**Hand-over after the visit to the university's field robotics laboratory**

They study walking in forests and need a six-legged hydraulic walking machine as their test bed. They want one, built to order, with no series to follow. It carries its own power and computers, has no rider and no tether. An operator steers it by radio, and the computers place each foot.

What they asked for:

- Mass 1,100 kg dry. They have planned transport and recovery around that figure.
- At least 450 mm of clearance under the body when it stands on level ground, for stumps.
- Any foot can be lifted 600 mm above level ground.
- A steady 0.2 m/s on level ground.
- It walks along tracks 4 m wide, and through the hall door, which is 2.5 m high.
- 24 V electrics, so that their instruments can share the supply.
- In the hall it must run without its engine, on their oil supply: 160 bar, through two self-sealing couplings to ISO 7241, for 22 mm pipe.
- A stop within reach at both ends. After a stop, or when the radio link is lost, it must stay standing and not sink on to somebody.
- A programmer stands at one end with a screen and a keyboard, close to a stop.
- Any one leg must come off whole, for work on the bench.

It will work outdoors in rain and mud, a few hours at a time, with students around it. They will change things often, so everything must be reachable with ordinary tools.

They have about 250,000 euros for the hardware. The walking software is theirs. For a single machine that leaves no money for tooling, and little for special components.

They leave processes and suppliers to us.

## Design

**What one foot has to carry**

The machine will walk on three feet at a time. Two stand on one side and one on the other, so the lone foot carries half the weight. At 1,100 kg that is 5.4 kN; I size for 6 kN. For pushing and braking I add a level force of 0.3 of that, 1.8 kN, in any direction.

**A leg that separates height from travel**

A leg with a hip and a knee cylinder is the obvious layout. With the foot 0.83 m out, though, its hip must hold 6 x 0.83 = 5 kN m, and both joints must work together merely to keep the body level. I choose a pantograph with a ratio of 5. One vertical slide sets the foot's height, one level slide sets its reach, and a swivel carries both round. Level travel then does no work against the weight. The price is force: 4 x 6 = 24 kN on the lift and 5 x 6 = 30 kN across the reach slide.

The thigh is 640 mm and the shank 940 mm. The lift's 185 mm stroke moves the foot 740 mm. The reach's 100 mm moves it 500 mm, from 330 to 830 mm out.

A separate lift cylinder beside a guide column would need two sets of bearings. Instead the 60 mm swivel shaft is also the through rod of the lift cylinder: its piston is pinned to the shaft, and the barrel travels with the thigh. The annulus between 80 and 60 mm is 2,199 mm², so 24 kN needs 109 bar of the 160 available.

The reach slide is a 56 mm rod, in one piece with an eye that is shrunk on the shaft. At full reach the load stands 120 mm beyond the root fillet: 30 kN x 120 mm / 17,200 mm³ = 209 MPa. That calls for 42CrMo4, with rod and fillet hardened. The push needs 5 x 1.8 = 9 kN, and the cylinder is rated at 16 kN.

The swivel needs 1.8 kN x 0.83 m = 1.5 kN m at full reach. A cylinder on a crank loses more than half its lever at 63 degrees from the middle. A gear motor keeps its torque: 32 cm³ x 16 MPa / 2π x 25 x 0.8 = 1.6 kN m. I hang it on the shaft by a spline and tie only its torque arm to the column, so it follows the shaft as that bends.

The shaft's two bearings stand 683 mm apart and, from the weight alone, take 6 x 0.83 / 0.683 = 7.3 kN each. Above the eye the shaft sees 7.3 kN x 558 mm / 21,200 mm³ = 192 MPa. The bearings are spherical plain ones, because the shaft tilts in them. The lower one takes the thrust and the upper one floats. The eye's edge on the shaft and the reach rod's fillet are notches, loaded anew at each step, so their fatigue life must be worked out before release.

**Links and feet**

Thigh, lower link and shank are ladders of S355 box section, sawn, drilled, welded and then reamed in line; the short link is two plates with a tie. The thigh's rails are 40 x 70 x 5. With the thigh level they see 24 kN x 128 mm over two rails of 16,100 mm³ at the sleeve holes, which is 95 MPa. Side force from the swivel twists the ladder, so its rungs are closed sections too. I estimate up to 195 MPa in the thigh then, still to be tested. Pivots are 25 mm quenched and tempered pins in lined bushes.

Each foot is an aluminium disc of 150 mm on a ball, with a rubber sole.

**A light frame with six removable columns**

Steel tube of the same sections would weigh 2.9 times as much as aluminium, so the mass target decides for 6061 tube, TIG welded. Diagonals in sides, floor and deck close the lower bays to a box. The steel columns hang outside it, 800 mm apart along each side, on two pads 520 mm apart in height. A foot at full reach pulls on one pad with 6 x 1.085 / 0.52 = 12.5 kN, and an outward push on the foot adds 1.8 x 1.215 / 0.52 = 4.2 kN. Four M12 screws share it. Two dowels in each pad take the shear. The pads are faced and reamed after welding, so a leg returns to its place.

**Power, oil and price**

In a tripod walk with a 420 mm stride, each foot rises 260 mm in 0.8 s, which is 81 mm/s at the lift. Three lifts take 32 L/min and six swivels about 19, plus a little for the reaches. A 35 cm³ pump gives 85 L/min at 160 bar, or 22.7 kW. An air-cooled 38 kW ultralight engine drives it with margin for little weight. The 23 kW cooler can take the pump's whole output.

The price aim decides the valves. Servo valves on 18 axes would eat the budget, so I take proportional valves with the standard ISO 4401-03 face, three on a manifold at each column. It also rules out castings: the mechanical pieces are sawn, laser-cut, bent, turned or milled. Engine, pump, gear motors, valves, cooler, sensors and computers are bought.

Each leg gets one pressure hose, one tank hose and one loom. Its work hoses hang in loops beside the column, so swivel and lift can move freely. Two steel pipes at the front take the hall's couplings.

**Standing still after a stop**

A hose must not hold the machine up. A lock valve, shut without current, therefore sits directly on each lift cap, and two more shut the reach lines. A spring brake holds each swivel. Four stop buttons, the radio's signal-loss relay and a watchdog are in series. When that chain opens, the valves centre, the locks shut, the oil pressure is dumped, the hall's supply is shut off and the ignition is cut. Computers and radio stay live on the 24 V batteries.

**Assembly and service**

The frame is welded, faced and painted first, and takes the battery cabinet. Each leg is built on the bench: cylinders on the shaft, shaft into the column, gear motor from below, top arm and valves, then the links. The six legs are screwed on from inside the frame. Computers, tanks, power pack, batteries and boxes follow, then the monitor, keyboard, radio and stop buttons, and last the hoses and looms. To remove a leg, one undoes two hoses and a loom, hangs the leg by the two eyes on its top arm, undoes eight screws and drives out the dowels. The leg computers sit behind three lids that open outward between the legs.

**Check against the brief**

- Mass 1,100 kg: missed. I estimate 1,266 kg dry, of which the legs are about 880. Half of that is 6.2 kN, before oil and fuel, so the lone foot slightly exceeds its 6 kN. The leg sums must be redone with oil, fuel, thicker walls and wider feet aboard, and the laboratory asked whether its transport and recovery can take the final weight, as 166 kg won't come out cheaply.
- Clearance 450 mm: met, 504 mm under the skids. I estimate up to 25 mm of spring in a loaded leg, which leaves 479.
- Foot lift 600 mm: met, 4 x 175 = 700 mm above level ground at any reach.
- Speed 0.2 m/s: 420 mm in 1.6 s gives 0.26 m/s; to be tested.
- Track 4 m: met, about 3.35 m in the walk, over the knees of the lifted legs, and 3.79 m across the feet at full reach. Feet of 300 mm for soft soil make that 3.48 and 3.94 m.
- Door 2.5 m: met, 2.16 m over the accumulators, and 2.20 m with the lifts at their top. The brief gives no width for the door, so the laboratory must be asked whether 3.35 m will pass.
- 24 V: met, though the main rail rises to 28 V while the engine or the charger runs. A fused 10 A socket for their instruments stands beside the master switch.
- Running on hall oil: to be tested. The couplings fit. Part of the return could pass through the cooler into the machine's own tank, so a check valve before the cooler opens only at 5 bar. The hall's return must stay below that at the supply block, and the laboratory must be asked for its pressure, and for the supply's flow, as the walk takes over 51 L/min. The lift then needs 109 + 5 = 114 bar of the 160, and the swivel, for its 1.5 kN m, 147 + 5 = 152. The 8 bar left must cover the losses in valve, hoses and couplings; these are still to be worked out, and the swivel needs a larger motor if they take more. With the tank's own check valve, up to 5.5 bar stay on the swivel brakes after a stop. As 20 bar release them, they keep 100 x (1 - 5.5 / 20) = 72 N m, or 1.8 kN m at the shaft, where 1.5 are needed. The hall's flow could keep them released even with the dump valve open, so the stop chain also shuts a valve in its supply. Without the alternator the 60 Ah batteries last less than 1.5 h at about 40 A. A 60 A charger therefore comes with the machine, for a socket on the battery cabinet: 60 - 40 - 10 for the instruments leaves 10 A for charging.
- Stops at both ends: met, two at each. They don't keep students clear of moving legs: how far off people must stand has to be worked out from the legs' reach and stopping time. Staying up after a stop: to be tested.
- Screen and keyboard: met, with a monitor, a sealed keyboard on a shelf and a stop beside it.
- Leg removal: met. At 880 / 6 = 147 kg a leg could drop on somebody, so it hangs from two M8 eyes. On slings of half a metre each bears 74 kg, of the 140 it is made for. The leg's weight lies further out than the eyes, so its lower pad leans on the frame until the leg is drawn away.
- Ordinary tools: met for boxes, valves, hoses and leg removal; missed inside the legs. The trunnion pins need a puller, the foot's ring a hook spanner and the reach piston a pin spanner, and the reach arm is shrunk on. Those three tools come with the machine, and so do spare shafts with their arms fitted.
- A few hours outdoors in rain and mud: to be tested. The fuel tank holds about 20 L. The walk's flow of over 51 L/min at 160 bar is over 13.6 kW; how long the tank feeds that must be worked out from the engine's consumption, and the tank enlarged if it falls short.
- Price: not costed, which must be done against the 250,000 euros before anything is ordered. Standard valves, bought drives and pieces without tooling serve it.

Some weak spots remain. The thigh's sleeve welds and the frame's welds at the station posts have a finite life and need regular inspection. A break could drop the machine on somebody, so thicker walls there must be worked out, for the frame to last its whole life; they add mass. Even solid rails, with 28,200 mm³ for 16,100, would leave the thigh over half its stress, so thighs must also be replaced after a set number of hours. The model below has none of the changes that I still ask for, and welds, notches, feet and leg sums hold up its release. Neighbouring legs can meet within their swivel range, so the controller must keep them apart. The lone foot presses with 6 kN on a 146 mm sole, about 0.36 MPa, and will sink into soft soil. That can tip the machine on to somebody, so it needs wider screw-on feet there, sized by trial on the forest's soil. They can measure 300 mm at most, as neighbours come within 800 - 420 = 380 mm in the walk; soil that won't bear their 0.09 MPa must be kept off.

design.py (build123d, millimetres) builds the pieces and their assembly, and ends with product, the parts list, where each made piece names the folder of its shop programs. Its other words: bodies: what moves as one, the first standing still; joins: how the copies of a body hold; joints: a tree, each at 0 in the pose drawn; stops: copies that meet at the end of a range; loops: pins that close a linkage; couples: gears, screws, belts and cables; cables: drawn only; order: each copy with the way it comes from, and how far; show: about six seconds of the product at work; yearly: how many are made in a year; spec: the ratings, loads, sizes and flows of such a product; drives: what moves each axis; balances: it walks, flies, swims or balances. Part 1 of 7:

FILE: design.py
"""Six-legged hydraulic walking machine: a welded frame with engine, pump and computers, on six swivelling pantograph legs."""

import math
from collections import defaultdict
from typing import NamedTuple

from build123d import *


UP, DOWN, RIGHT, LEFT, BACK, FRONT = (0, 0, 1), (0, 0, -1), (1, 0, 0), (-1, 0, 0), (0, 1, 0), (0, -1, 0)
ON_FLOOR = (Align.CENTER, Align.CENTER, Align.MIN)
BOTH = (-1, 1)
COARSE = {3: 0.5, 4: 0.7, 5: 0.8, 6: 1, 8: 1.25, 10: 1.5, 12: 1.75, 20: 2.5}
CLEARANCE = {3: 3.4, 4: 4.5, 5: 5.5, 6: 6.6, 8: 9, 10: 11, 12: 13.5}
FINE = 1.5  # pitch of the ports to M22 (ISO 9974), cable glands and cylinder threads
SMALL_PORT, LEG_PORT, MAIN_PORT, TANK_PORT, SUCTION_PORT = 12, 16, 22, 33, 48
TANK_PITCH, TANK_STUD, SUCTION_STUD = 2, 18, 22  # ISO 9974 from M27 up
GLAND_THREAD = 20
CLINCH = {4: (5.4, 7.9, 2), 5: (6.4, 8.7, 2), 6: (8.7, 11, 4)}  # self-clinching nuts for sheet: shank, body, its height
RIVET_NUTS = {5: (7, 10, 6), 6: (9, 12, 7), 8: (11, 14, 9)}  # flush rivet nuts for tube: body, length as set, thread


# ---------------------------------------------------------------- kinds of feature and stock

class Bore(NamedTuple):
    """A drilled hole. d is its finished size (a thread's core), depth its full-size length, sink its countersink."""
    at: tuple
    along: tuple
    d: float
    depth: float
    tap: float = 0
    pitch: float = 0
    thread: float = 0
    reamed: bool = False
    flat: bool = False
    sink: float = 0


class Tube(NamedTuple):
    """A sawn box section along X, centred; w across Y, h across Z. Both ends lean by slant."""
    w: float
    h: float
    wall: float
    length: float
    bores: tuple = ()
    r: float = 0
    slant: float = 0


class Plate(NamedTuple):
    """A laser-cut plate on z = 0. Corners are (x, y) or (x, y, radius); cut holes are (x, y, d)."""
    t: float
    corners: tuple
    cut: tuple = ()
    bores: tuple = ()


class Round(NamedTuple):
    """A turned piece about Z. Profiles are (diameter, z) from the bottom up; grooves are (diameter, from, to)."""
    outside: tuple
    inside: tuple = ()
    grooves: tuple = ()
    grooves_in: tuple = ()
    bores: tuple = ()


class Case(NamedTuple):
    """A folded box on z = 0, open upward: a U with its walls at +-w/2, and an end plate at +-l/2. Bores are for the U."""
    l: float
    w: float
    h: float
    bores: tuple = ()


class Bracket(NamedTuple):
    """A folded angle along X with its outer corner on the origin. The upright's corners are (x, z), from right to left; holes are (x, distance from the corner, d)."""
    t: float
    base: float
    upright: tuple
    base_holes: tuple
    upright_holes: tuple


def tapped(at, along, size, thread, pitch=0):
    pitch = pitch or COARSE[size]
    return Bore(at, along, round(size - pitch + 0.001, 1), thread + 3 * pitch, size, pitch, thread)


def tapped_through(at, along, size, wall, pitch=0):
    return tapped(at, along, size, wall + 2 * (pitch or COARSE[size]), pitch)


def clear(at, along, size, length):
    return Bore(at, along, CLEARANCE[size], length + 1)


def clinched(at, along, size):
    return Bore(at, along, CLINCH[size][0], CASE_T + 1)


def riveted(at, along, size):
    return Bore(at, along, RIVET_NUTS[size][0], 6)


def rectangle(length, width, radius=0, x=0, y=0):
    return tuple((x + i * length / 2, y + j * width / 2, radius) for i, j in ((-1, -1), (1, -1), (1, 1), (-1, 1)))


def mirrored(*corners):
    """The right half of an outline, and its image."""
    return (*corners, *((-x, *rest) for x, *rest in reversed(corners) if x))


def grid(dx, dy, x=0, y=0):
    return [(x + i * dx, y + j * dy) for i in BOTH for j in BOTH]


def polar(radius, degrees):
    return radius * math.cos(math.radians(degrees)), radius * math.sin(math.radians(degrees))


def facing(point, way, across=None):
    """A place at point with its Z along way."""
    return Location(Plane(origin=point, x_dir=across, z_dir=way))


def spot(place, point):
    return tuple(round(v, 4) for v in (place * Pos(*point)).position)


def heading(place, way):
    return tuple(round(v, 7) for v in ((place * Pos(*way)).position - place.position).normalized())


def seen_from(place, bores):
    """Bores of the assembly, as the piece at that place has them."""
    back = place.inverse()
    return tuple(b._replace(at=spot(back, b.at), along=heading(back, b.along)) for b in bores)


ALONG_Y, UPRIGHT = Rot(0, 0, 90), Rot(0, -90, 0)

# ---------------------------------------------------------------- the legs' geometry

AXIS_X, STATION = 990, 800  # swivel axes from the middle, and from each other
STATIONS = (-STATION, 0, STATION)
RATIO = 5  # foot = 5 x reach point - 4 x thigh root
THIGH, SHANK = 640, 940
CRANK, SHORT = THIGH / RATIO, SHANK / RATIO
LOWER = THIGH - CRANK
REACH_Z, ANKLE_Z = 1050, 50
LIFT_TOP, LIFT_STROKE = 1310, 185
REACH_IN, REACH_STROKE = 66, 100  # with both pistons on their far stops the knee stands at 155 degrees
SWIVEL, ANKLE, ANKLE_SIDEWAYS = 63, 36, 25  # each way from square to the side, and from the stud
LEGS = {  # side, station, swivel angle, foot from its axis, foot off the ground
    "front right": (1, -STATION, -48, 510, 0),
    "middle right": (1, 0, -12, 340, 0),
    "rear right": (1, STATION, 36, 420, 0),
    "front left": (-1, -STATION, 30, 390, 0),
    "middle left": (-1, 0, -22, 400, 0),
    "rear left": (-1, STATION, -35, 400, 140),
}

# ---------------------------------------------------------------- links

PIN_D, PIN_PLAY, SIDE_PLAY = 25, 0.05, 0.5
BUSH_D, BUSH_FLANGE_D, BUSH_FLANGE, LONG_BUSH, SHORT_BUSH = 28, 35, 1.5, 21.5, 16.5  # ISO 3547 flanged bushes
# Each link is a ladder of box sections whose rungs and tie, in torsion, bear the swivel's 2.5 kN across the leg's plane
FORK_IN, FORK_OUT, RAIL_Y = 75, 121, 98  # the sleeves of thigh and lower link, and their rails, from the leg's plane
INNER_FACE = FORK_IN - SIDE_PLAY - BUSH_FLANGE  # outer faces of shank and short link
SLEEVE_HOLE, SLEEVE_D = 36, 35.7
RAIL_W, RAIL_END = 40, 28
SHANK_RAIL_W, SHANK_Y, SHANK_FOOT_Y, SHANK_END = 35, 53, 45, 870
SHANK_TAPER = math.degrees(math.atan2(SHANK_Y - SHANK_FOOT_Y, SHANK_END))
THIGH_RUNGS, LOWER_RUNGS, SHANK_RUNGS = {"Link rung": 264, "Knee rung": 520}, {"Link rung": 290}, (440, 730)
THIGH_RUNG_RISE = 10  # clear of the short link when the leg is stretched


def rail(w, h, wall, end, pivots):
    """A link's rail from RAIL_END before its first pivot to end, drilled for the sleeves."""
    middle = (end - RAIL_END) / 2
    return Tube(w, h, wall, end + RAIL_END, tuple(Bore((x - middle, w / 2, 0), FRONT, SLEEVE_HOLE, w + 2, flat=True) for x in pivots), r=wall + 2)


def shank_gap(x):
    return round(2 * (SHANK_Y - (SHANK_Y - SHANK_FOOT_Y) * x / SHANK_END) - SHANK_RAIL_W - 0.5, 1)


def sleeve(length, bore):
    return Round(((SLEEVE_D - 1, 0), (SLEEVE_D, 0.5), (SLEEVE_D, length - 0.5), (SLEEVE_D - 1, length)),
                 ((bore + 1, 0), (bore, 0.5), (bore, length - 0.5), (bore + 1, length)))


THIGH_RAIL = rail(RAIL_W, 70, 5, THIGH + RAIL_END, (0, CRANK, THIGH))
LOWER_RAIL = rail(RAIL_W, 50, 4, LOWER + RAIL_END, (0, LOWER))
SHANK_TUBE = rail(SHANK_RAIL_W, 70, 3, SHANK_END - 0.1, (0, SHORT))
# A drain above the ankle plate
SHANK_RAIL = SHANK_TUBE._replace(bores=(*SHANK_TUBE.bores, Bore((SHANK_TUBE.length / 2 - 12, 0, -SHANK_TUBE.h / 2), UP, 5, 6)))
LINK_RUNG, KNEE_RUNG = Tube(80, 40, 3, 2 * RAIL_Y - RAIL_W, r=5), Tube(50, 40, 4, 2 * RAIL_Y - RAIL_W, r=6)
UPPER_RUNG, BOTTOM_RUNG = (Tube(50, 50, 3, shank_gap(x), r=5) for x in SHANK_RUNGS)
PIN_SLEEVE_L, BUSH_SLEEVE_L = FORK_OUT - FORK_IN, FORK_OUT - FORK_IN - BUSH_FLANGE
PIN_SLEEVE, BUSH_SLEEVE = sleeve(PIN_SLEEVE_L, PIN_D), sleeve(BUSH_SLEEVE_L, BUSH_D)

SHORT_T, SHORT_R, SHORT_W = 15, 24, 54
SHORT_TIE_X, SHORT_TIE_OFF = 110, 2  # the tie stands outboard of the pivots' line, clear of the lift head and of the keeper screws
SHORT_LINK = Plate(SHORT_T, rectangle(SHORT + 2 * SHORT_R, SHORT_W, SHORT_R, SHORT / 2, SHORT_W / 2 - SHORT_R),
                   bores=tuple(Bore((x, 0, SHORT_T), DOWN, BUSH_D, SHORT_T + 3, reamed=True) for x in (0, SHORT)))
SHORT_TIE = Tube(100, 25, 3, 2 * (INNER_FACE - SHORT_T), r=5)

NUT_THREAD, NUT_END, NUT_RELIEF_D, NUT_RELIEF_W = 20, 27, 16.4, 4
LINK_PIN = Round(((NUT_THREAD - 4, -FORK_OUT - NUT_END), (NUT_THREAD, 2 - FORK_OUT - NUT_END), (NUT_THREAD, -FORK_OUT), (PIN_D - 1, -FORK_OUT),
                  (PIN_D - PIN_PLAY, 0.5 - FORK_OUT),
                  (PIN_D - PIN_PLAY, FORK_OUT - 0.5), (PIN_D - 1, FORK_OUT), (NUT_THREAD, FORK_OUT), (NUT_THREAD, FORK_OUT + NUT_END - 2),
                  (NUT_THREAD - 4, FORK_OUT + NUT_END)),
                 grooves=((NUT_RELIEF_D, -FORK_OUT - NUT_RELIEF_W, -FORK_OUT), (NUT_RELIEF_D, FORK_OUT, FORK_OUT + NUT_RELIEF_W)))

TRUNNION_D, TRUNNION_HEAD_D, TRUNNION_HEAD = 24, 33, 5
LIFT_EAR, LIFT_SOCKET, LIFT_TIGHT = FORK_IN - SIDE_PLAY, 36, 0.07  # a head's half width, the depth of its sockets, and their interference
REACH_EAR, REACH_SOCKET, REACH_TIGHT = INNER_FACE - SHORT_T - SIDE_PLAY, 22, 0.05
KEEPER, KEEPER_L, DOG_D, DOG_L, KEEPER_BACK = 6, 16, 4, 3, 8  # a dog-point screw stands in a groove of each trunnion, so far from the socket's floor
KEEPER_GROOVE_D, KEEPER_GROOVE_W = 20, 4.15
THRUST_BORE, THRUST_D, THRUST_T = 26, 44, 1.5  # ISO 6525 washers under the trunnions' heads, so that both rails of a link take side thrust
LIFT_THRUST_Y, REACH_THRUST_Y = FORK_OUT + SIDE_PLAY, FORK_OUT + 2 * SIDE_PLAY


def trunnion(ear, socket, tight, washer):
    """Pressed into a head up to its shoulder at z = 0; a puller screws into its end."""
    top, shank, groove = washer + THRUST_T - ear, TRUNNION_D + tight, KEEPER_BACK - socket
    return Round(((shank - 1, 1 - socket), (shank, 2 - socket), (shank, 0), (PIN_D - PIN_PLAY, 0), (PIN_D - PIN_PLAY, top), (TRUNNION_HEAD_D, top),
                  (TRUNNION_HEAD_D, top + TRUNNION_HEAD - 1), (TRUNNION_HEAD_D - 2, top + TRUNNION_HEAD)),
                 grooves=((KEEPER_GROOVE_D, groove - KEEPER_GROOVE_W / 2, groove + KEEPER_GROOVE_W / 2),), bores=(tapped((0, 0, top + TRUNNION_HEAD), DOWN, 10, 14),))


LIFT_TRUNNION, REACH_TRUNNION = trunnion(LIFT_EAR, LIFT_SOCKET, LIFT_TIGHT, LIFT_THRUST_Y), trunnion(REACH_EAR, REACH_SOCKET, REACH_TIGHT, REACH_THRUST_Y)

# ---------------------------------------------------------------- foot, about the ball's centre

BALL_D, BALL_PLAY, NECK_D, STUD_THREAD, STUD_PITCH, STUD_TOP, NECK_FROM, NECK_TO = 40, 0.1, 20, 24, 2, 84, 16, 28
ANKLE_T, LOCKNUT_H = 20, 12
STUD_HOLE = Bore((0, STUD_THREAD / 2, STUD_TOP - 8), FRONT, 6, STUD_THREAD + 1)  # a bar holds the stud while its nut is drawn up
ANKLE_PLATE = Plate(ANKLE_T, rectangle(SHANK_RAIL.h + 8, 2 * SHANK_FOOT_Y + SHANK_RAIL_W + 8, 6),
                    bores=(tapped_through((0, 0, ANKLE_T), DOWN, STUD_THREAD, ANKLE_T, STUD_PITCH),))
FOOT_D, SOLE_T, FOOT_THREAD, FOOT_THREAD_L, RING_D, RING_H = 150, 8, 56, 13, 68, 7.5
CUP_D, CUP_H, CUP_TIGHT, GREASE_D = 46, 26, 0.05, 10  # the ball stands in a bronze cup with a grease pocket, under a sealed ring
BALL_SEAL, BALL_SEAL_CORD, BALL_SEAL_Z, BALL_SEAL_W, BALL_SEAL_GROOVE, RING_SCREW_Z = 39, 2, 3.5, 2.65, 42.6, -8
FOOT = Round(((FOOT_D - 4, SOLE_T - ANKLE_Z), (FOOT_D, SOLE_T + 2 - ANKLE_Z), (FOOT_D, -30), (FOOT_D - 8, -27), (RING_D + 8, -FOOT_THREAD_L - 1),
              (FOOT_THREAD, -FOOT_THREAD_L - 1), (FOOT_THREAD, -1.5), (FOOT_THREAD - 3, 0)),
             ((0, -CUP_H), (CUP_D, -CUP_H), (CUP_D, -0.5), (CUP_D + 1, 0)), ((FOOT_THREAD - 2.6, -FOOT_THREAD_L - 1, 2.15 - FOOT_THREAD_L),))
BALL_CUP = Round(((CUP_D - 2, -CUP_H), (CUP_D + CUP_TIGHT, 1 - CUP_H), (CUP_D + CUP_TIGHT, 0)), bores=(Bore((0, 0, 0), DOWN, GREASE_D, BALL_D / 2 + 0.5),))
# A set screw locks the ring, and a hook spanner takes its two holes
FOOT_RING = Round(((RING_D, -FOOT_THREAD_L), (RING_D, 2), (RING_D - 15, RING_H)), ((FOOT_THREAD, -FOOT_THREAD_L), (FOOT_THREAD, 0)),
                  grooves_in=((FOOT_THREAD + 0.6, -3.15, 0), (BALL_SEAL_GROOVE, BALL_SEAL_Z - BALL_SEAL_W / 2, BALL_SEAL_Z + BALL_SEAL_W / 2)),
                  bores=(tapped_through((RING_D / 2, 0, RING_SCREW_Z), LEFT, 5, (RING_D - FOOT_THREAD) / 2),
                         *(Bore((0, s * RING_D / 2, RING_SCREW_Z), (0, -s, 0), 5, 3) for s in BOTH)))

# ---------------------------------------------------------------- cylinders

SHAFT_D, LIFT_BORE, LIFT_OD, REACH_ROD, REACH_BORE, REACH_OD = 60, 80, 90, 56, 70, 80
WIPER_FROM, WIPER_W, SEAL_FROM, SEAL_W, GUIDE_FROM, GUIDE_L, FLOOR, MOUTH = 2, 4, 10, 6, 18, 15, 47, 71  # along a gland from its outer face
LIP_STEP, THROAT_STEP, SEAL_STEP, GUIDE_STEP, CHAMBER_STEP, NOSE_STEP, LEAD_IN_STEP = 5, 0.3, 8, 5, 6, 4, 1.6  # on the diameter
ORING_CORD, ORING_DEPTH, ORING_W, NOSE_L, RELIEF_W = 3, 2.4, 4, 8, 3.15
PORT_AT, LOCK_AT, LOCK_SCREW, LEAD_IN_L = FLOOR - 7, MOUTH - 6.5, 5, 3  # a set screw locks each head and cap on its barrel, once its port is turned to the hose
CAP_WALL, PORT_FACE = 5, 1.5
LIFT_PISTON_L, REACH_PISTON_L, PISTON_SEAL_W = 40, 60, 6
LIFT_PISTON_PLAY, REACH_PISTON_PLAY = 0.8, 0.1  # the steel lift piston runs clear between two guides; the bronze reach piston is a guide itself
WEAR_AT, WEAR_W, WEAR_T, WEAR_GROOVE_D, WEAR_GAP = 4, 20, 1.5, 76.6, 3  # where the shaft bends over 0.2, a ring meets the barrel and keeps the steel 0.2 off it
LIFT_HEAD_AT, REACH_HEAD_AT = 29, 22  # the trunnions from the heads' outer faces
LIFT_BARREL_L, REACH_BARREL_L = LIFT_STROKE + LIFT_PISTON_L, REACH_STROKE + REACH_PISTON_L
LIFT_PISTON_Z = LIFT_TOP - LIFT_HEAD_AT + FLOOR
REACH_PISTON_X = REACH_IN + REACH_STROKE - REACH_HEAD_AT + FLOOR
DOWEL_D, DOWEL_L, EYE_DOWEL_D, EYE_DOWEL_L, SHORT_DOWEL_D, SHORT_DOWEL_L, PISTON_DOWEL_AT = 16, 75, 20, 90, 10, 20, 14


def barrel_seat(od):
    """The socket for a barrel's end: nose bore and thread, and O-ring groove and thread relief."""
    nose = od - NOSE_STEP
    return (((nose, FLOOR), (nose, FLOOR + NOSE_L), (od, FLOOR + NOSE_L), (od, MOUTH)),
            ((nose + 2 * ORING_DEPTH, FLOOR + 1, FLOOR + 1 + ORING_W), (od + 1, FLOOR + NOSE_L, FLOOR + NOSE_L + RELIEF_W)))


def gland(outside, rod, od, bores=()):
    """Wiper behind a lip, rod seal, guide bush, oil chamber and barrel socket."""
    seat, grooves = barrel_seat(od)
    inside = ((rod + THROAT_STEP, 0), (rod + THROAT_STEP, GUIDE_FROM), (rod + GUIDE_STEP, GUIDE_FROM), (rod + GUIDE_STEP, GUIDE_FROM + GUIDE_L),
              (rod + CHAMBER_STEP, GUIDE_FROM + GUIDE_L), (rod + CHAMBER_STEP, FLOOR), *seat)
    seals = ((rod + LIP_STEP, 0, WIPER_FROM), (rod + SEAL_STEP, WIPER_FROM, WIPER_FROM + WIPER_W), (rod + SEAL_STEP, SEAL_FROM, SEAL_FROM + SEAL_W))
    return Round(outside, inside, grooves_in=(*seals, *grooves), bores=bores)


def cap_outside(od, start):
    d = od + 2 * CAP_WALL
    return (d - 4, start), (d, start + 2), (d, MOUTH - 2), (d - 4, MOUTH)


def lock_hole(x, od):
    return tapped_through((x, 0, LOCK_AT), LEFT if x > 0 else RIGHT, LOCK_SCREW, abs(x) - od / 2)


def cap_port(od, chamber):
    r = od / 2 + CAP_WALL
    wall = r - PORT_FACE - chamber / 2
    return (Bore((r, 0, PORT_AT), LEFT, 20, PORT_FACE, flat=True), tapped((r - PORT_FACE, 0, PORT_AT), LEFT, SMALL_PORT, wall + 3 * FINE, FINE), lock_hole(-r, od))


def barrel(od, bore, length):
    nose, end = od - NOSE_STEP - 0.1, NOSE_L + RELIEF_W
    half = ((nose - 1.5, 0), (nose, 1), (nose, end - 1), (od - 2, end - 1), (od, end))
    return Round((*half, *((d, length - z) for d, z in reversed(half))),
                 ((bore + LEAD_IN_STEP, 0), (bore, LEAD_IN_L), (bore, length - LEAD_IN_L), (bore + LEAD_IN_STEP, length)))


POT_D, POT_NOSE, POT_NOSE_L, POT_ROD, POT_ROD_END = 18, 12, 10, 6, 5  # linear potentiometers, M12 x 1 nose
LIFT_POT, LIFT_POT_L, REACH_POT, REACH_POT_L = (-62, 28), 236, (-34, 46), 140  # in their heads' coordinates
LIFT_HEAD_BAR, LIFT_HEAD_BACK, LIFT_HEAD_FRONT, REACH_HEAD_BAR, REACH_HEAD_BOTTOM, REACH_HEAD_TOP = 170, -74, 54, 140, -46, 44
LIFT_HEAD_OUTLINE = ((LIFT_HEAD_FRONT, -24), (LIFT_HEAD_FRONT, 24), (20, LIFT_EAR), (-20, LIFT_EAR), (LIFT_HEAD_BACK, 36), (LIFT_HEAD_BACK, -24), (-20, -LIFT_EAR),
                     (20, -LIFT_EAR))
REACH_HEAD_OUTLINE = rectangle(REACH_HEAD_TOP - REACH_HEAD_BOTTOM, 2 * REACH_EAR, 10, (REACH_HEAD_TOP + REACH_HEAD_BOTTOM) / 2)


def head_bores(ear, socket, at, pot):
    return (*(Bore((0, s * ear, at), (0, -s, 0), TRUNNION_D, socket, reamed=True, flat=True) for s in BOTH),
            tapped((*pot, MOUTH), DOWN, POT_NOSE, POT_NOSE_L + 2, 1), Bore((*pot, MOUTH), DOWN, POT_ROD + 3, MOUTH + 1))


LIFT_KEEPERS = [(0, s * (LIFT_EAR - LIFT_SOCKET + KEEPER_BACK), 0) for s in BOTH]  # from below
REACH_KEEPERS = [(REACH_HEAD_TOP, s * (REACH_EAR - REACH_SOCKET + KEEPER_BACK), REACH_HEAD_AT) for s in BOTH]  # from above
REACH_KEEPER_DEPTH = REACH_HEAD_TOP - TRUNNION_D / 2
LIFT_HEAD = gland(((LIFT_HEAD_BAR, 0), (LIFT_HEAD_BAR, MOUTH)), SHAFT_D, LIFT_OD,
                  (*head_bores(LIFT_EAR, LIFT_SOCKET, LIFT_HEAD_AT, LIFT_POT), tapped((LIFT_HEAD_BACK, 0, PORT_AT), RIGHT, SMALL_PORT, 13, FINE),
                   Bore((LIFT_HEAD_BACK, 0, PORT_AT), RIGHT, 8, 44), lock_hole(LIFT_HEAD_FRONT, LIFT_OD),
                   *(tapped_through(at, UP, KEEPER, LIFT_HEAD_AT - TRUNNION_D / 2) for at in LIFT_KEEPERS)))
REACH_HEAD = gland(((REACH_HEAD_BAR, 0), (REACH_HEAD_BAR, MOUTH)), REACH_ROD, REACH_OD,
                   (*head_bores(REACH_EAR, REACH_SOCKET, REACH_HEAD_AT, REACH_POT), tapped((REACH_HEAD_BOTTOM, 0, PORT_AT), RIGHT, SMALL_PORT, 19, FINE),
                    lock_hole(REACH_HEAD_BOTTOM, REACH_OD),
                    *(b for at in REACH_KEEPERS for b in (tapped_through(at, LEFT, KEEPER, REACH_KEEPER_DEPTH), Bore(at, LEFT, CLEARANCE[KEEPER], REACH_KEEPER_DEPTH - KEEPER_L)))))
LIFT_CAP = gland(cap_outside(LIFT_OD, 0), SHAFT_D, LIFT_OD, cap_port(LIFT_OD, SHAFT_D + CHAMBER_STEP))
REACH_CAP_END, REACH_CAP_CHAMBER = 18, 54
REACH_CAP = Round(cap_outside(REACH_OD, REACH_CAP_END),
                  ((0, GUIDE_FROM + GUIDE_L), (REACH_CAP_CHAMBER, GUIDE_FROM + GUIDE_L), (REACH_CAP_CHAMBER, FLOOR), *barrel_seat(REACH_OD)[0]),
                  grooves_in=barrel_seat(REACH_OD)[1],
                  bores=(*cap_port(REACH_OD, REACH_CAP_CHAMBER), tapped_through((0, 0, REACH_CAP_END), UP, SMALL_PORT, GUIDE_FROM + GUIDE_L - REACH_CAP_END, FINE)))
LIFT_BARREL, REACH_BARREL = barrel(LIFT_OD, LIFT_BORE, LIFT_BARREL_L), barrel(REACH_OD, REACH_BORE, REACH_BARREL_L)


def piston_outside(d, length):
    return (d - 1, 0), (d, 0.5), (d, length - 0.5), (d - 1, length)


LIFT_SEAL_AT, REACH_SEAL_AT, ROD_THREAD, ROD_PITCH, ROD_THREAD_L = 27, 27, 24, 2, 26
LIFT_PISTON = Round(piston_outside(LIFT_BORE - LIFT_PISTON_PLAY, LIFT_PISTON_L),
                    ((SHAFT_D + 1, 0), (SHAFT_D + 0.04, 0.5), (SHAFT_D + 0.04, LIFT_PISTON_L - 0.5), (SHAFT_D + 1, LIFT_PISTON_L)),
                    ((WEAR_GROOVE_D, WEAR_AT, WEAR_AT + WEAR_W + 0.2), (LIFT_BORE - SEAL_STEP, LIFT_SEAL_AT, LIFT_SEAL_AT + PISTON_SEAL_W)),
                    ((SHAFT_D + 2 * ORING_DEPTH, LIFT_SEAL_AT + 1, LIFT_SEAL_AT + 1 + ORING_W),),
                    (Bore((0, LIFT_BORE / 2, PISTON_DOWEL_AT), FRONT, DOWEL_D, LIFT_BORE + 2, reamed=True),))
REACH_PISTON = Round(piston_outside(REACH_BORE - REACH_PISTON_PLAY, REACH_PISTON_L), grooves=((REACH_BORE - SEAL_STEP, REACH_SEAL_AT, REACH_SEAL_AT + PISTON_SEAL_W),),
                     bores=(tapped((0, 0, 0), UP, ROD_THREAD, ROD_THREAD_L + 4, ROD_PITCH),
                            *(Bore((s * 20, 0, REACH_PISTON_L), DOWN, 6, 6) for s in BOTH)))  # two holes for a pin spanner

# The reach arm is turned about Z, which points outward in the leg; its X is the leg's up.
# It carries five times the foot's load across the rod: the root is blended, and hardened with the rod.
# Its eye is shrunk on the shaft at 200 C, and holds 4000 N m by friction; the dowel only clocks it.
EYE_D, EYE_BACK, EYE_FRONT, EYE_FLAT, EYE_BORE, ROD_FILLET, BRACKET_SCREWS = 100, -45, 38, 35, SHAFT_D - 0.08, 8, ((-14, 34), (-14, -34))
REACH_ARM = Round(((EYE_D - 2, EYE_BACK), (EYE_D, EYE_BACK + 1), (EYE_D, EYE_FRONT - 3), (EYE_D - 6, EYE_FRONT), (REACH_ROD - 0.04, EYE_FRONT),
                   (REACH_ROD - 0.04, REACH_PISTON_X - 3), (REACH_ROD - 2, REACH_PISTON_X),
                   (ROD_THREAD, REACH_PISTON_X), (ROD_THREAD, REACH_PISTON_X + ROD_THREAD_L - 2), (ROD_THREAD - 4, REACH_PISTON_X + ROD_THREAD_L)),
                  grooves=((ROD_THREAD - 3, REACH_PISTON_X, REACH_PISTON_X + 4),),
                  bores=(Bore((0, EYE_D / 2, 0), FRONT, EYE_DOWEL_D, EYE_D + 2, reamed=True), *(tapped((x, y, EYE_BACK), UP, 5, 10) for x, y in BRACKET_SCREWS)))
POT_BRACKET_T, POT_BRACKET_W, POT_BRACKET_DROP, POT_BRACKET_TOP, POT_BRACKET_REACH = 2, 112, -42, 26, 30  # an angle on the eye's back

# ---------------------------------------------------------------- column, about the swivel axis with +x outward

POST_X, POST_W, POST_FROM, POST_TO, CAP_T = -200, 80, 510, 1603, 12
JUNCTION_Z, JUNCTION_L, JUNCTION_SCREWS = 1455, 160, 72
POST_SCREWS = ((-197, 1527), (-175, 1527), (-200, 1447))  # they close the tapped holes that take a pressure gauge's bracket in trials
COLUMN_POST_PLACE = Pos(POST_X, 0, (POST_FROM + POST_TO) / 2) * UPRIGHT
COLUMN_POST = Tube(POST_W, POST_W, 4, POST_TO - POST_FROM, r=8, bores=seen_from(COLUMN_POST_PLACE, (
    *(tapped_through((POST_X, POST_W / 2, JUNCTION_Z + s * JUNCTION_SCREWS), FRONT, 4, 4) for s in BOTH),
    *(tapped_through((x, -POST_W / 2, z), BACK, 5, 4) for x, z in POST_SCREWS), Bore((POST_X - POST_W / 2, 0, POST_FROM + 40), RIGHT, 5, 6))))
FLANGE_T, FLANGE_W, FLANGE_H, FLANGE_ZS, FLANGE_SCREW_Y = 15, 140, 80, (695, 1215), 57
FLANGE_X, FLANGE_SCREWS = POST_X - POST_W / 2 - FLANGE_T, grid(FLANGE_SCREW_Y, 25)
# Two dowels in each pad take the leg's shear, and thick washers (DIN 7349) spread each screw's 40 kN to 71 MPa on the welded aluminium
PAD_DOWEL_D, PAD_DOWEL_L, PAD_WASHER_BORE, PAD_WASHER_D, PAD_WASHER_T = 12, 2 * FLANGE_T, 13, 30, 6
PAD_DOWEL_HOLES = tuple(Bore((s * FLANGE_SCREW_Y, 0, FLANGE_T), DOWN, PAD_DOWEL_D, FLANGE_T + 3, reamed=True) for s in BOTH)
COLUMN_FLANGE = Plate(FLANGE_T, rectangle(FLANGE_W, FLANGE_H, 6), bores=(*(tapped_through((x, y, FLANGE_T), DOWN, 12, FLANGE_T) for x, y in FLANGE_SCREWS), *PAD_DOWEL_HOLES))
COLUMN_PAD_W, PAD_DROP = 150, 30  # each pad runs on down over the side rails, and stiffens the post between its screws and the rails
COLUMN_PAD = Plate(FLANGE_T, rectangle(COLUMN_PAD_W, COLUMN_PAD_W, 6, 0, -PAD_DROP), tuple((x, y, CLEARANCE[12]) for x, y in FLANGE_SCREWS), PAD_DOWEL_HOLES)
ARM_Z, ARM_T, ARM_W, ARM_BACK = POST_TO + CAP_T, 50, 120, -246
ARM_SCREWS, ARM_DOWELS, CAP_FRONT = grid(44, 17, -154), ((-226, 0), (-132, 0)), -86
COLUMN_CAP = Plate(CAP_T, rectangle(CAP_FRONT - ARM_BACK, 100, 5, (CAP_FRONT + ARM_BACK) / 2),
                   bores=(*(tapped_through((x, y, CAP_T), DOWN, 10, CAP_T) for x, y in ARM_SCREWS),
                          *(Bore((x, y, CAP_T), DOWN, SHORT_DOWEL_D, CAP_T + 3, reamed=True) for x, y in ARM_DOWELS)))
GUSSET_T, GUSSET_Y = 5, 32
COLUMN_GUSSET = Plate(GUSSET_T, ((0, -110), (10, -110), (72, -30), (72, 0), (0, 0)))
SKID = Plate(6, ((-345, -45, 20), (-280, -95, 20), (-115, -95, 20), (-75, -55, 20), (-75, 55, 20), (-115, 95, 20), (-280, 95, 20), (-345, 45, 20)))
SKID_RIB = Plate(4, ((-325, 0), (-80, 0), (-80, 48, 30), (-115, 72, 30), (-245, 72), (-325, 10)))

BEARING_OD, BEARING_W, BEARING_INNER_W, BEARING_BALL, BEARING_SHOULDER = 90, 36, 44, 80, 82  # GE 60 spherical plain bearings
BLOCK_Z, BLOCK_H, BLOCK_W, BLOCK_BACK, CAP_SCREWS, COUNTERBORE = 934, 44, 110, POST_X + POST_W / 2, grid(42, 42), 11
BLOCK_TOP = BLOCK_Z + BLOCK_H
BLOCK_OUTLINE = ((BLOCK_BACK, -POST_W / 2), (-75, -POST_W / 2, 30), (-BLOCK_W / 2, -BLOCK_W / 2, 10), (BLOCK_W / 2, -BLOCK_W / 2, 10),
                 (BLOCK_W / 2, BLOCK_W / 2, 10), (-BLOCK_W / 2, BLOCK_W / 2, 10), (-75, POST_W / 2, 30), (BLOCK_BACK, POST_W / 2))
STOP_X, STOP_D, STOP_TIGHT, STOP_SOCKET, STOP_OUT = -70, 28, 0.04, 38, 31  # the swivel's stop pin under the block
STOP_PIN = Round(((STOP_D - 2, -STOP_OUT), (STOP_D + STOP_TIGHT, 1 - STOP_OUT), (STOP_D + STOP_TIGHT, STOP_SOCKET - 1), (STOP_D - 2, STOP_SOCKET)))
TORQUE_X, TORQUE_SCREW, TORQUE_BUSH_L = -125, 20, 60  # where the gear motor's torque arm is tied to the block
BLOCK_BORES = (*(b for x, y in CAP_SCREWS for b in (Bore((x, y, 0), UP, 18, COUNTERBORE, flat=True), clear((x, y, 0), UP, 10, BLOCK_H))),
               tapped_through((TORQUE_X, 0, 0), UP, TORQUE_SCREW, BLOCK_H))
# Two cheeks lap the block's neck and the post's side walls, which take the swivel's torque in their own plane
CHEEK_BACK, CHEEK_FRONT, CHEEK_H = POST_X - 25, -90, 150
ARM_CHEEK = Plate(6, ((CHEEK_BACK, -CHEEK_H / 2, 20), (BLOCK_BACK - 8, -CHEEK_H / 2, 20), (CHEEK_FRONT, 5 - BLOCK_H / 2), (CHEEK_FRONT, BLOCK_H / 2 - 5),
                      (BLOCK_BACK - 8, CHEEK_H / 2, 20), (CHEEK_BACK, CHEEK_H / 2, 20)))
BEARING_CAP = Plate(12, rectangle(BLOCK_W, BLOCK_W, 16), ((0, 0, BEARING_SHOULDER),), tuple(tapped_through((x, y, 12), DOWN, 10, 12) for x, y in CAP_SCREWS))
LOWER_BEARING_Z = BLOCK_TOP - BEARING_W / 2
UPPER_BEARING_Z = ARM_Z + ARM_T - BEARING_INNER_W / 2
SHAFT_FROM, SHAFT_TO = 883, ARM_Z + ARM_T
# A straight-sided spline, ISO 14, 8 x 52 x 60, takes the swivel's torque on 48 mm of flank; a dowel between its teeth takes only the leg's thrust
SPLINES, SPLINE_MINOR, SPLINE_W, SPLINE_FLOOR, SPLINE_TO, SPLINE_PLAY = 8, 52, 10, 24, 932, 0.04
SPLINE_ANGLES = [360 * (k + 0.5) / SPLINES for k in range(SPLINES)]
THRUST_DOWEL_D, THRUST_DOWEL_Z = 8, 924
ANGLE_POT_SHAFT, ANGLE_POT_THREAD, STUB_PIN_L, STUB_PIN_DEPTH = 6, 10, 24, 13
CROSS_HOLES = ((THRUST_DOWEL_Z, THRUST_DOWEL_D, 0), (REACH_Z, EYE_DOWEL_D, 0), (LIFT_PISTON_Z + PISTON_DOWEL_AT, DOWEL_D, 20))  # height, size, countersink
# The seals go on from the top and pass only the piston's cross hole: its mouths are countersunk, and stopped with flush plastic plugs meanwhile
SHAFT_BORES = (*(Bore((0, s * SHAFT_D / 2, z - SHAFT_FROM), (0, -s, 0), d, SHAFT_D + 2 if s > 0 else d / 2, reamed=True, sink=sink)
                 for z, d, sink in CROSS_HOLES for s in BOTH if sink or s > 0),
               Bore((0, 0, SHAFT_TO - SHAFT_FROM), DOWN, ANGLE_POT_SHAFT, STUB_PIN_DEPTH + 1, reamed=True))
SHAFT_LEAD_IN_D, SHAFT_LEAD_IN_L = SHAFT_D - 0.9, 2  # the glands go on over a fitting cone
SWIVEL_SHAFT = Round(((SHAFT_LEAD_IN_D, 0), (SHAFT_D, SHAFT_LEAD_IN_L), (SHAFT_D, SHAFT_TO - SHAFT_FROM - SHAFT_LEAD_IN_L), (SHAFT_LEAD_IN_D, SHAFT_TO - SHAFT_FROM)),
                     bores=SHAFT_BORES)
SPACER_Z = LOWER_BEARING_Z + BEARING_INNER_W / 2
END_PLAY = 0.3
SPACER_L = REACH_Z - EYE_FLAT - SPACER_Z - END_PLAY
SHAFT_SPACER = Round(((69, 0), (70, 0.5), (70, SPACER_L - 0.5), (69, SPACER_L)),
                     ((SHAFT_D + 1.2, 0), (SHAFT_D + 0.2, 0.5), (SHAFT_D + 0.2, SPACER_L - 0.5), (SHAFT_D + 1.2, SPACER_L)))

# The gear motor hangs on the shaft by its output flange and follows it as it bends; only its torque arm is tied to the column
GEAR_Z, COUPLING_Z, COUPLING_D, COUPLING_FLANGE, COUPLING_FLANGE_D, STOP_SECTOR_D = 900, 902, 76, 10, 111, 156
COUPLING_L = LOWER_BEARING_Z - BEARING_INNER_W / 2 - COUPLING_Z
OUTPUT_SCREWS = [polar(47, 22.5 + 45 * k) for k in range(8)]
SPIGOT_L, HUB_BORE, KEYWAY_TO, RUN_OUT = 22, SPLINE_MINOR + 0.1, SHAFT_D / 2 + 0.2, SPLINE_TO - COUPLING_Z - 1  # the hub runs on down into the output flange
SWIVEL_COUPLING = Round(((COUPLING_D - 2, -SPIGOT_L), (COUPLING_D, 1 - SPIGOT_L), (COUPLING_D, 0), (STOP_SECTOR_D, 0), (STOP_SECTOR_D, COUPLING_FLANGE),
                         (COUPLING_D, COUPLING_FLANGE), (COUPLING_D, COUPLING_L - 4), (COUPLING_D - 8, COUPLING_L)),
                        ((HUB_BORE + 1, -SPIGOT_L), (HUB_BORE, 0.5 - SPIGOT_L), (HUB_BORE, RUN_OUT), (SHAFT_D + SPLINE_PLAY, RUN_OUT),
                         (SHAFT_D + SPLINE_PLAY, COUPLING_L - 0.5), (SHAFT_D + 1, COUPLING_L)),
                        bores=(Bore((0, COUPLING_D / 2, THRUST_DOWEL_Z - COUPLING_Z), FRONT, THRUST_DOWEL_D, COUPLING_D + 2, reamed=True),
                               *(clear((x, y, 0), UP, 10, COUPLING_FLANGE) for x, y in OUTPUT_SCREWS)))
REDUCER_D, REDUCER_L, BRAKE_D, BRAKE_L, MOTOR_D, MOTOR_L, REDUCTION = 180, 55, 92, 157, 86, 153, 25
MOTOR_PORT_Z, MOTOR_PORT_Y, MOTOR_PORT_X, MOTOR_SCREWS, MOTOR_RECESS = -128, 14, -45, [polar(32, a) for a in (0, 120, 240)], 9  # in the motor's coordinates

# A bellows coupling in the cover's lantern joins shaft and potentiometer; its upper clamp screw is reached through a plugged hole
COVER_SCREWS = [polar(52.5, a) for a in (45, 135, 225, 315)]
COVER_T, COVER_DOME, COVER_SPIGOT, LANTERN_D, LANTERN_BORE, LANTERN_ROOF = 8, 36, (BEARING_INNER_W - BEARING_W) / 2, 40, 22, 26
BELLOWS_Z, BELLOWS_D, BELLOWS_L, BELLOWS_HUB, KEY_HOLE, KEY_HOLE_Z = 3, 15, 21, 6, 8, 21
BEARING_COVER = Round(((BEARING_OD - 1.1, -COVER_SPIGOT), (BEARING_OD - 0.1, 0.5 - COVER_SPIGOT), (BEARING_OD - 0.1, 0), (ARM_W - 2, 0), (ARM_W - 2, COVER_T - 1),
                       (ARM_W - 4, COVER_T), (LANTERN_D + 12, COVER_T), (LANTERN_D, COVER_T + 6), (LANTERN_D, COVER_DOME - 1), (LANTERN_D - 2, COVER_DOME)),
                      ((BEARING_SHOULDER, -COVER_SPIGOT), (BEARING_SHOULDER, 2), (LANTERN_BORE, 2), (LANTERN_BORE, LANTERN_ROOF), (0, LANTERN_ROOF)),
                      bores=(tapped_through((0, 0, COVER_DOME), DOWN, ANGLE_POT_THREAD, COVER_DOME - LANTERN_ROOF, 1),
                             tapped_through((LANTERN_D / 2, 0, KEY_HOLE_Z), LEFT, KEY_HOLE, (LANTERN_D - LANTERN_BORE) / 2 + 1),
                             *(clear((x, y, COVER_T), DOWN, 5, COVER_T) for x, y in COVER_SCREWS)))

# Manifold, from the middle of its three valve faces to ISO 4401 size 03
MANIFOLD_X, MANIFOLD_Y, MANIFOLD_H, VALVE_PITCH = -170, -58, 70, 50  # on the front legs the valves' screws stand beside the top rail, open to a key from above
MANIFOLD_ENDS, MANIFOLD_SIDES = (-74, 106), {-1: -56, 1: ARM_W / 2 - MANIFOLD_Y}  # it overhangs the top arm at -y, for two relief valves below
VALVE_XS = {"lift": VALVE_PITCH, "reach": 0, "swivel": -VALVE_PITCH}
VALVE_SCREWS = ((-15.5, -20.25), (-16.25, 20.25), (16.25, 20.25), (15.5, -20.25))
VALVE_A, VALVE_B, VALVE_P, VALVE_PT_X, VALVE_H, VALVE_CLAMP, VALVE_END = -7.55, 9.95, 1.25, 10.4, 50, 42, 95
SENSOR_DEPTH, WORK_DEPTH, GALLERY_DEPTH, GALLERY_Y, DROP_D, DROP_SLANT = 12, 40, 56, 14, 6, 13
PRESSURE_SIDE = 1  # the gallery on this side feeds the valves' P ports and the brake; the other takes their T ports
FEED_X, FEED_Y = 91, 18  # the leg's two supply ports, on top
GALLERY_PLUG, WIDE_TO = 18, 42  # each side port runs on at its core size to this far from the middle
RELIEF_Y, RELIEF_NOSE, RELIEF_NOSE_L, BRANCH_D, BRANCH_L, EXPANDER_D, EXPANDER_L = -34, 11, 22, 8, 37, 9, 8
# The reach cylinder works differentially: its ring is drilled through to the pressure gallery, and the valve, with its B port stopped, meters only the cap.
# The cap stands at 58 bar without load, and between 16 and 99 bar under the rated force either way.
PORT_RELIEFS, SMALL_EXPANDER = {"lift": 175, "reach": 112}, 7  # bar, on the lines to the two caps
RING_DROP = (VALVE_XS["reach"], VALVE_B, 0)
MANIFOLD_SCREWS, MANIFOLD_RECESS = ((VALVE_PITCH / 2, 44), (-VALVE_PITCH / 2, 100)), 14
POCKET_W, POCKET_DEPTH, MANIFOLD_POCKETS = 20, 58, ((-25, 40, 76), (25, 68, 98), (70, 40, 94))  # x, and y from and to: between the passages, from below, to save weight
PILOT_PORT = (FEED_X, MANIFOLD_SIDES[PRESSURE_SIDE], -GALLERY_DEPTH)


def side_port(at, to_y):
    """An M12 port in a side face, drilled on to that y."""
    s = math.copysign(1, at[1])
    step = (at[0], s * WIDE_TO, at[2])
    return [tapped(at, (0, -s, 0), SMALL_PORT, 13, FINE)._replace(depth=abs(at[1]) - WIDE_TO + 2.5), Bore(step, (0, -s, 0), DROP_D + 1, abs(step[1] - to_y) - 0.5)]


def manifold_bores():
    found = [*side_port(PILOT_PORT, PRESSURE_SIDE * GALLERY_Y), Bore(RING_DROP, DOWN, SMALL_EXPANDER, SMALL_EXPANDER)]
    for s in BOTH:
        found += [tapped((MANIFOLD_ENDS[0], s * GALLERY_Y, -GALLERY_DEPTH), RIGHT, GALLERY_PLUG, 13, FINE)._replace(depth=FEED_X - MANIFOLD_ENDS[0] - 3),
                  tapped((FEED_X, s * FEED_Y, 0), DOWN, LEG_PORT, 14, FINE)._replace(depth=GALLERY_DEPTH + 2)]
    for axis, x in VALVE_XS.items():
        found += [tapped((x + u, v, 0), DOWN, 5, 10) for u, v in VALVE_SCREWS]
        for s, y in zip(BOTH, (VALVE_A, VALVE_B)):
            lean, fall = polar(1, 90 - DROP_SLANT)
            found += [Bore((x + s * PRESSURE_SIDE * VALVE_PT_X, VALVE_P, 0), (0, s * lean, -fall), DROP_D, GALLERY_DEPTH + 1),
                      Bore((x, y, 0), DOWN, DROP_D, GALLERY_DEPTH if (x, y, 0) == RING_DROP else WORK_DEPTH + 3)]
            for depth in (WORK_DEPTH,) if axis == "swivel" else (WORK_DEPTH, SENSOR_DEPTH):
                found += side_port((x, MANIFOLD_SIDES[s], -depth), y)
        if axis in PORT_RELIEFS:  # the cartridge's nose looks into the work line; its side opens to a branch of the tank gallery
            cavity, branch = (x, RELIEF_Y, -MANIFOLD_H), (x, MANIFOLD_SIDES[-1], -GALLERY_DEPTH)
            found += [tapped(cavity, UP, LEG_PORT, 10, FINE)._replace(depth=16), Bore(cavity, UP, RELIEF_NOSE, RELIEF_NOSE_L + 1, reamed=True),
                      Bore(cavity, UP, DROP_D, MANIFOLD_H - WORK_DEPTH), Bore(branch, BACK, BRANCH_D, BRANCH_L), Bore(branch, BACK, EXPANDER_D, EXPANDER_L)]
    for x, y in MANIFOLD_SCREWS:
        found += [Bore((x, y, 0), DOWN, 14.5, MANIFOLD_RECESS, flat=True), clear((x, y, 0), DOWN, 8, MANIFOLD_H)]
    return tuple(found)

MANIFOLD_BORES = manifold_bores()
LIFTING_EYES = [(-53, s * 48) for s in BOTH]  # between bearing cover and manifold
TOP_ARM_BORES = (*(b for x, y in ARM_SCREWS for b in (Bore((x, y, ARM_T), DOWN, 18, COUNTERBORE, flat=True), clear((x, y, ARM_T), DOWN, 10, ARM_T))),
                 *(tapped((x, y, ARM_T), DOWN, 5, 14) for x, y in COVER_SCREWS), *(tapped((MANIFOLD_X + x, MANIFOLD_Y + y, ARM_T), DOWN, 8, 18) for x, y in MANIFOLD_SCREWS),
                 *(Bore((x, y, 0), UP, SHORT_DOWEL_D, SHORT_DOWEL_L / 2 + 2, reamed=True) for x, y in ARM_DOWELS),
                 *(tapped((x, y, ARM_T), DOWN, 8, 16) for x, y in LIFTING_EYES))

# ---------------------------------------------------------------- frame, in the machine's coordinates

SIDE = AXIS_X + FLANGE_X - FLANGE_T  # the frame's outer faces
BAR, DEEP, POST, WALL, MAIN_WALL, POST_WALL = 40, 80, 60, 3, 4, 5
END_Y, BOTTOM_Z, DECK_Z, TOP_Z, SIDE_TOP_Z, TOP_HALF = 1150, 590, 1170, 1790, 1725, 880
RAIL_X, STATION_X = SIDE - BAR / 2, SIDE - POST / 2
LOW_Z, MID_Z, BAY_FROM, BAY_TO = BOTTOM_Z + BAR / 2, DECK_Z - DEEP / 2, BOTTOM_Z + BAR, DECK_Z - DEEP
TOP_RAIL_Y = -STATION - 10
TOP_RAIL_FRONT, TOP_RAIL_BACK, ROOF_Z = TOP_RAIL_Y - BAR / 2, TOP_RAIL_Y + BAR / 2, TOP_Z + DEEP
FRONT_POSTS, GUARD_POST_Y, UPPER_POST_X, UPPER_POST_TOP = (-460, -125, 20), -1020, SIDE + BAR / 2, 1752
CABINET_SCREW_ZS = (1260, 1774)
EXHAUST_X, HANGER_HALF = -123, 150  # the tailpipe leaves at the rear; its rubber mounts stand so far to each side, out of its heat
HANGER_MOUNT_XS = [EXHAUST_X + s * HANGER_HALF for s in BOTH]
BUTTON_Z, BUTTON_ARM_L = 1114, 110  # an arm holds the desk's stop button beside the shelf and ahead of its edge
END_BUTTONS = ((UPPER_POST_X, -END_Y - BAR / 2 - BUTTON_ARM_L, BUTTON_Z), *((s * 690, END_Y + BAR / 2, BUTTON_Z) for s in (1, -1)))
POST_TIES, BAY_TIES, RAIL_TIE_X, LOW_TIE_X = ((1, 1190), (1, 1545), (-1, 1525)), ((RAIL_X, 790), (FRONT_POSTS[1], 860)), -490, -165  # cable ties round the front members

COOLER_Y, COOLER_L, COOLER_SCREW_Y = -STATION / 2, 600, 150
RADIO_X, RADIO_Z, RADIO_SCREW_X = -805, 1822, 52
TANK_X, TANK_LUG_SCREWS = -595, ((-635, 1812), (-555, 1812))
SUPPLY_X, SUPPLY_L, SUPPLY_W, SUPPLY_SCREW_X = 20, 290, 90, 110
CLIP_XS, GUARD_X, GUARD_W, CLIP_SCREW_Z = (-380, 30, 470), 372, 86, 1848
TOP_BOX_X, TOP_BOX_Y, TOP_BOX_FEET = 655, -545, (205, 225)
PIPE_CLAMP_L, PIPE_CLAMP_W, PIPE_CLAMP_HALF, PIPE_CLAMP_SCREWS, PIPE_CLAMP_RECESS = 50, 30, 18, 33, 8  # DIN 3015, group 3
PIPE_ZS, PIPE_Y, PIPE_D = (730, 675), -END_Y - BAR / 2 - PIPE_CLAMP_HALF, 22
PIPE_SCREW_ZS = [z + s * PIPE_CLAMP_SCREWS / 2 for z in PIPE_ZS for s in BOTH]
BEARER_XS = [TOP_BOX_X + s * TOP_BOX_FEET[0] for s in BOTH]
FOOT_YS = [TOP_BOX_Y + s * TOP_BOX_FEET[1] for s in BOTH]


def vent(h, x=0):
    return (Bore((x, 0, -h / 2), UP, 5, WALL + 2),)


def member(w, h, length, wall=WALL):
    return Tube(w, h, wall, length, vent(h))


def drilled(tube, place, bores):
    return tube._replace(bores=tube.bores + seen_from(place, bores))


def strut(w, h, wall, rise, run):
    """A sloping tube between two level faces."""
    return Tube(w, h, wall, round(math.hypot(rise, run), 2), vent(h), slant=math.degrees(math.atan2(run, rise)))


STATION_POST_Z = (BOTTOM_Z + TOP_Z) / 2
STATION_POST = drilled(Tube(POST, POST, POST_WALL, TOP_Z - BOTTOM_Z), Pos(0, 0, STATION_POST_Z) * UPRIGHT,
                       [riveted((-POST / 2, 0, z), RIGHT, 8) for z in CABINET_SCREW_ZS])
CROSS_L, SIDE_L, STUB_L = 2 * (SIDE - POST), STATION - POST, END_Y - BAR / 2 - STATION - POST / 2
LOW_CROSS_RAIL, MID_CROSS_RAIL = member(BAR, BAR, CROSS_L, MAIN_WALL), member(BAR, DEEP, CROSS_L)
SIDE_RAIL, MID_SIDE_RAIL = member(BAR, BAR, SIDE_L, MAIN_WALL), member(BAR, DEEP, SIDE_L)
COOLER_LOW_RAIL, COOLER_MID_RAIL = (t._replace(bores=t.bores + tuple(riveted((s * COOLER_SCREW_Y, -BAR / 2, 0), BACK, 6) for s in BOTH)) for t in (SIDE_RAIL,
        MID_SIDE_RAIL))
LOW_STUB, MID_STUB = member(BAR, BAR, STUB_L), member(BAR, DEEP, STUB_L)
HANGER_CROSS_RAIL = drilled(LOW_CROSS_RAIL, Location(), [riveted((x, 0, BAR / 2), DOWN, 8) for x in HANGER_MOUNT_XS])
LOW_END_RAIL, MID_END_RAIL = member(BAR, BAR, 2 * SIDE), member(BAR, DEEP, 2 * SIDE)
BAY_Z = (BAY_FROM + BAY_TO) / 2
END_POST = Tube(BAR, BAR, WALL, BAY_TO - BAY_FROM, (Bore((0, BAR / 2, 0), FRONT, 5, WALL + 2),))
CLAMP_POST = drilled(END_POST._replace(bores=()), Pos(0, 0, BAY_Z) * UPRIGHT, [riveted((0, -BAR / 2, z), BACK, 6) for z in PIPE_SCREW_ZS])
UPPER_POST = Tube(BAR, BAR, WALL, UPPER_POST_TOP - BAY_TO)
POST_CAP = Plate(8, rectangle(BAR + 4, BAR + 4, 2), bores=(tapped_through((0, 0, 8), DOWN, GLAND_THREAD, 8, FINE),))
BUTTON_ARM = member(BAR, BAR, BUTTON_ARM_L)
BUTTON_PAD = Plate(20, POST_CAP.corners, bores=(tapped((0, 0, 20), DOWN, GLAND_THREAD, 9, FINE),))
TOP_STAY = strut(BAR, BAR, WALL, END_Y - BAR / 2 - STATION - POST / 2, BAR)
BRACE_FROM, BRACE_TO = 625, 100
BRACE = strut(30, 30, WALL, BAY_TO - BAY_FROM, BRACE_FROM - BRACE_TO)
SIDE_BRACE_END = 68  # from each station
SIDE_BRACE = strut(BAR, BAR, WALL, BAY_TO - BAY_FROM, STATION - 2 * SIDE_BRACE_END)
# Braces in floor and deck run from the middle to the corner posts, and close the lower bays to a box that bears a tripod's twist
PLAN_BRACE_FROM, PLAN_BRACE_TO = 27, 632
PLAN_BRACE = strut(BAR, BAR, WALL, STATION - BAR, PLAN_BRACE_TO - PLAN_BRACE_FROM)
CROSSINGS = {-STATION: -475, 0: -235, STATION: 565}  # where the two hoses of each station's legs cross the sides
HOSE_PITCH, HOSE_CLAMP_L, HOSE_CLAMP_W, HOSE_CLAMP_HALF = 29, 53, 30, 13.5  # twin clamp DIN 3015, group 2
CLAMP_FOOT = Plate(20, rectangle(HOSE_CLAMP_W, HOSE_CLAMP_L, 3), bores=(tapped_through((0, 0, 20), DOWN, 8, 20),))
CLAMP_FOOT_Z = SIDE_TOP_Z + BAR / 2
SUPPLY_PLANE = CLAMP_FOOT_Z + CLAMP_FOOT.t + HOSE_CLAMP_HALF
TOP_CROSS_RAIL = Tube(BAR, BAR, WALL, 2 * SIDE)
TOP_CROSS_Z = TOP_Z + BAR / 2
RAIL_SLEEVE_D = 14  # welded into a rail and dressed flush where an M8 screw passes through
TANK_CROSS_RAIL = drilled(TOP_CROSS_RAIL, Pos(0, 0, TOP_CROSS_Z), [Bore((x, -BAR / 2, z), BACK, RAIL_SLEEVE_D, BAR + 1) for x, z in TANK_LUG_SCREWS])
TOP_RAIL_PLACE = Pos(0, TOP_RAIL_Y, TOP_Z + DEEP / 2)
SUPPLY_SCREWS = [(SUPPLY_X + s * SUPPLY_SCREW_X, TOP_Z + DEEP / 2) for s in BOTH]
GUARD_SCREW_XS = [GUARD_X + s * 25 for s in BOTH]
TOP_RAIL = drilled(Tube(BAR, DEEP, 4, 2 * TOP_HALF), TOP_RAIL_PLACE, [
    *(Bore((x, TOP_RAIL_FRONT, z), BACK, RAIL_SLEEVE_D, BAR + 1) for x, z in (*TANK_LUG_SCREWS, *SUPPLY_SCREWS)),
    *(riveted((RADIO_X + s * RADIO_SCREW_X, TOP_RAIL_FRONT, RADIO_Z), BACK, 5) for s in BOTH),
    *(riveted((x, TOP_RAIL_FRONT, CLIP_SCREW_Z), BACK, 5) for x in (*CLIP_XS, *GUARD_SCREW_XS))])
OUTER_BEARER_END = FOOT_YS[1] + BAR


def roof_bearer(x, end):
    place = Pos(x, (TOP_RAIL_BACK + end) / 2, TOP_Z + DEEP / 2) * ALONG_Y
    return drilled(member(BAR, DEEP, end - TOP_RAIL_BACK, 4), place, [riveted((x, y, ROOF_Z), DOWN, 8) for y in FOOT_YS]), place


(INNER_BEARER, INNER_BEARER_PLACE), (OUTER_BEARER, OUTER_BEARER_PLACE) = roof_bearer(BEARER_XS[0], -BAR / 2), roof_bearer(BEARER_XS[1], OUTER_BEARER_END)
BEARER_TIE = member(BAR, DEEP, 2 * TOP_BOX_FEET[0] - BAR)
DUCT_FROM, DUCT_GAP, DUCT_TO, DUCT_H, DUCT_Y = -790, (-200, 0), 405, 22, TOP_RAIL_Y  # the bundle from the converters comes up in the gap
LEFT_DUCT, RIGHT_DUCT = (Tube(BAR, DUCT_H, 2, end - start) for start, end in ((DUCT_FROM, DUCT_GAP[0]), (DUCT_GAP[1], DUCT_TO)))
TRIM_T = 1.5  # edge trim in the ducts' ends
CLIP_T, CLIP_W, CLIP_FROM, GUARD_FROM = 2, 16, 1836, 1775

# Monitor stand and shelf
MONITOR_X, MONITOR_Y, MONITOR_Z, MONITOR_W, MONITOR_H, MONITOR_D, MONITOR_SCREWS = 588, -1185, 1494, 260, 242, 250, grid(40, 45, 0, 115)
STAND_T = 6
STAND_PLATE = Plate(STAND_T, rectangle(240, 190, 15, 0, 100), tuple((x, y, CLEARANCE[6]) for x, y in MONITOR_SCREWS))
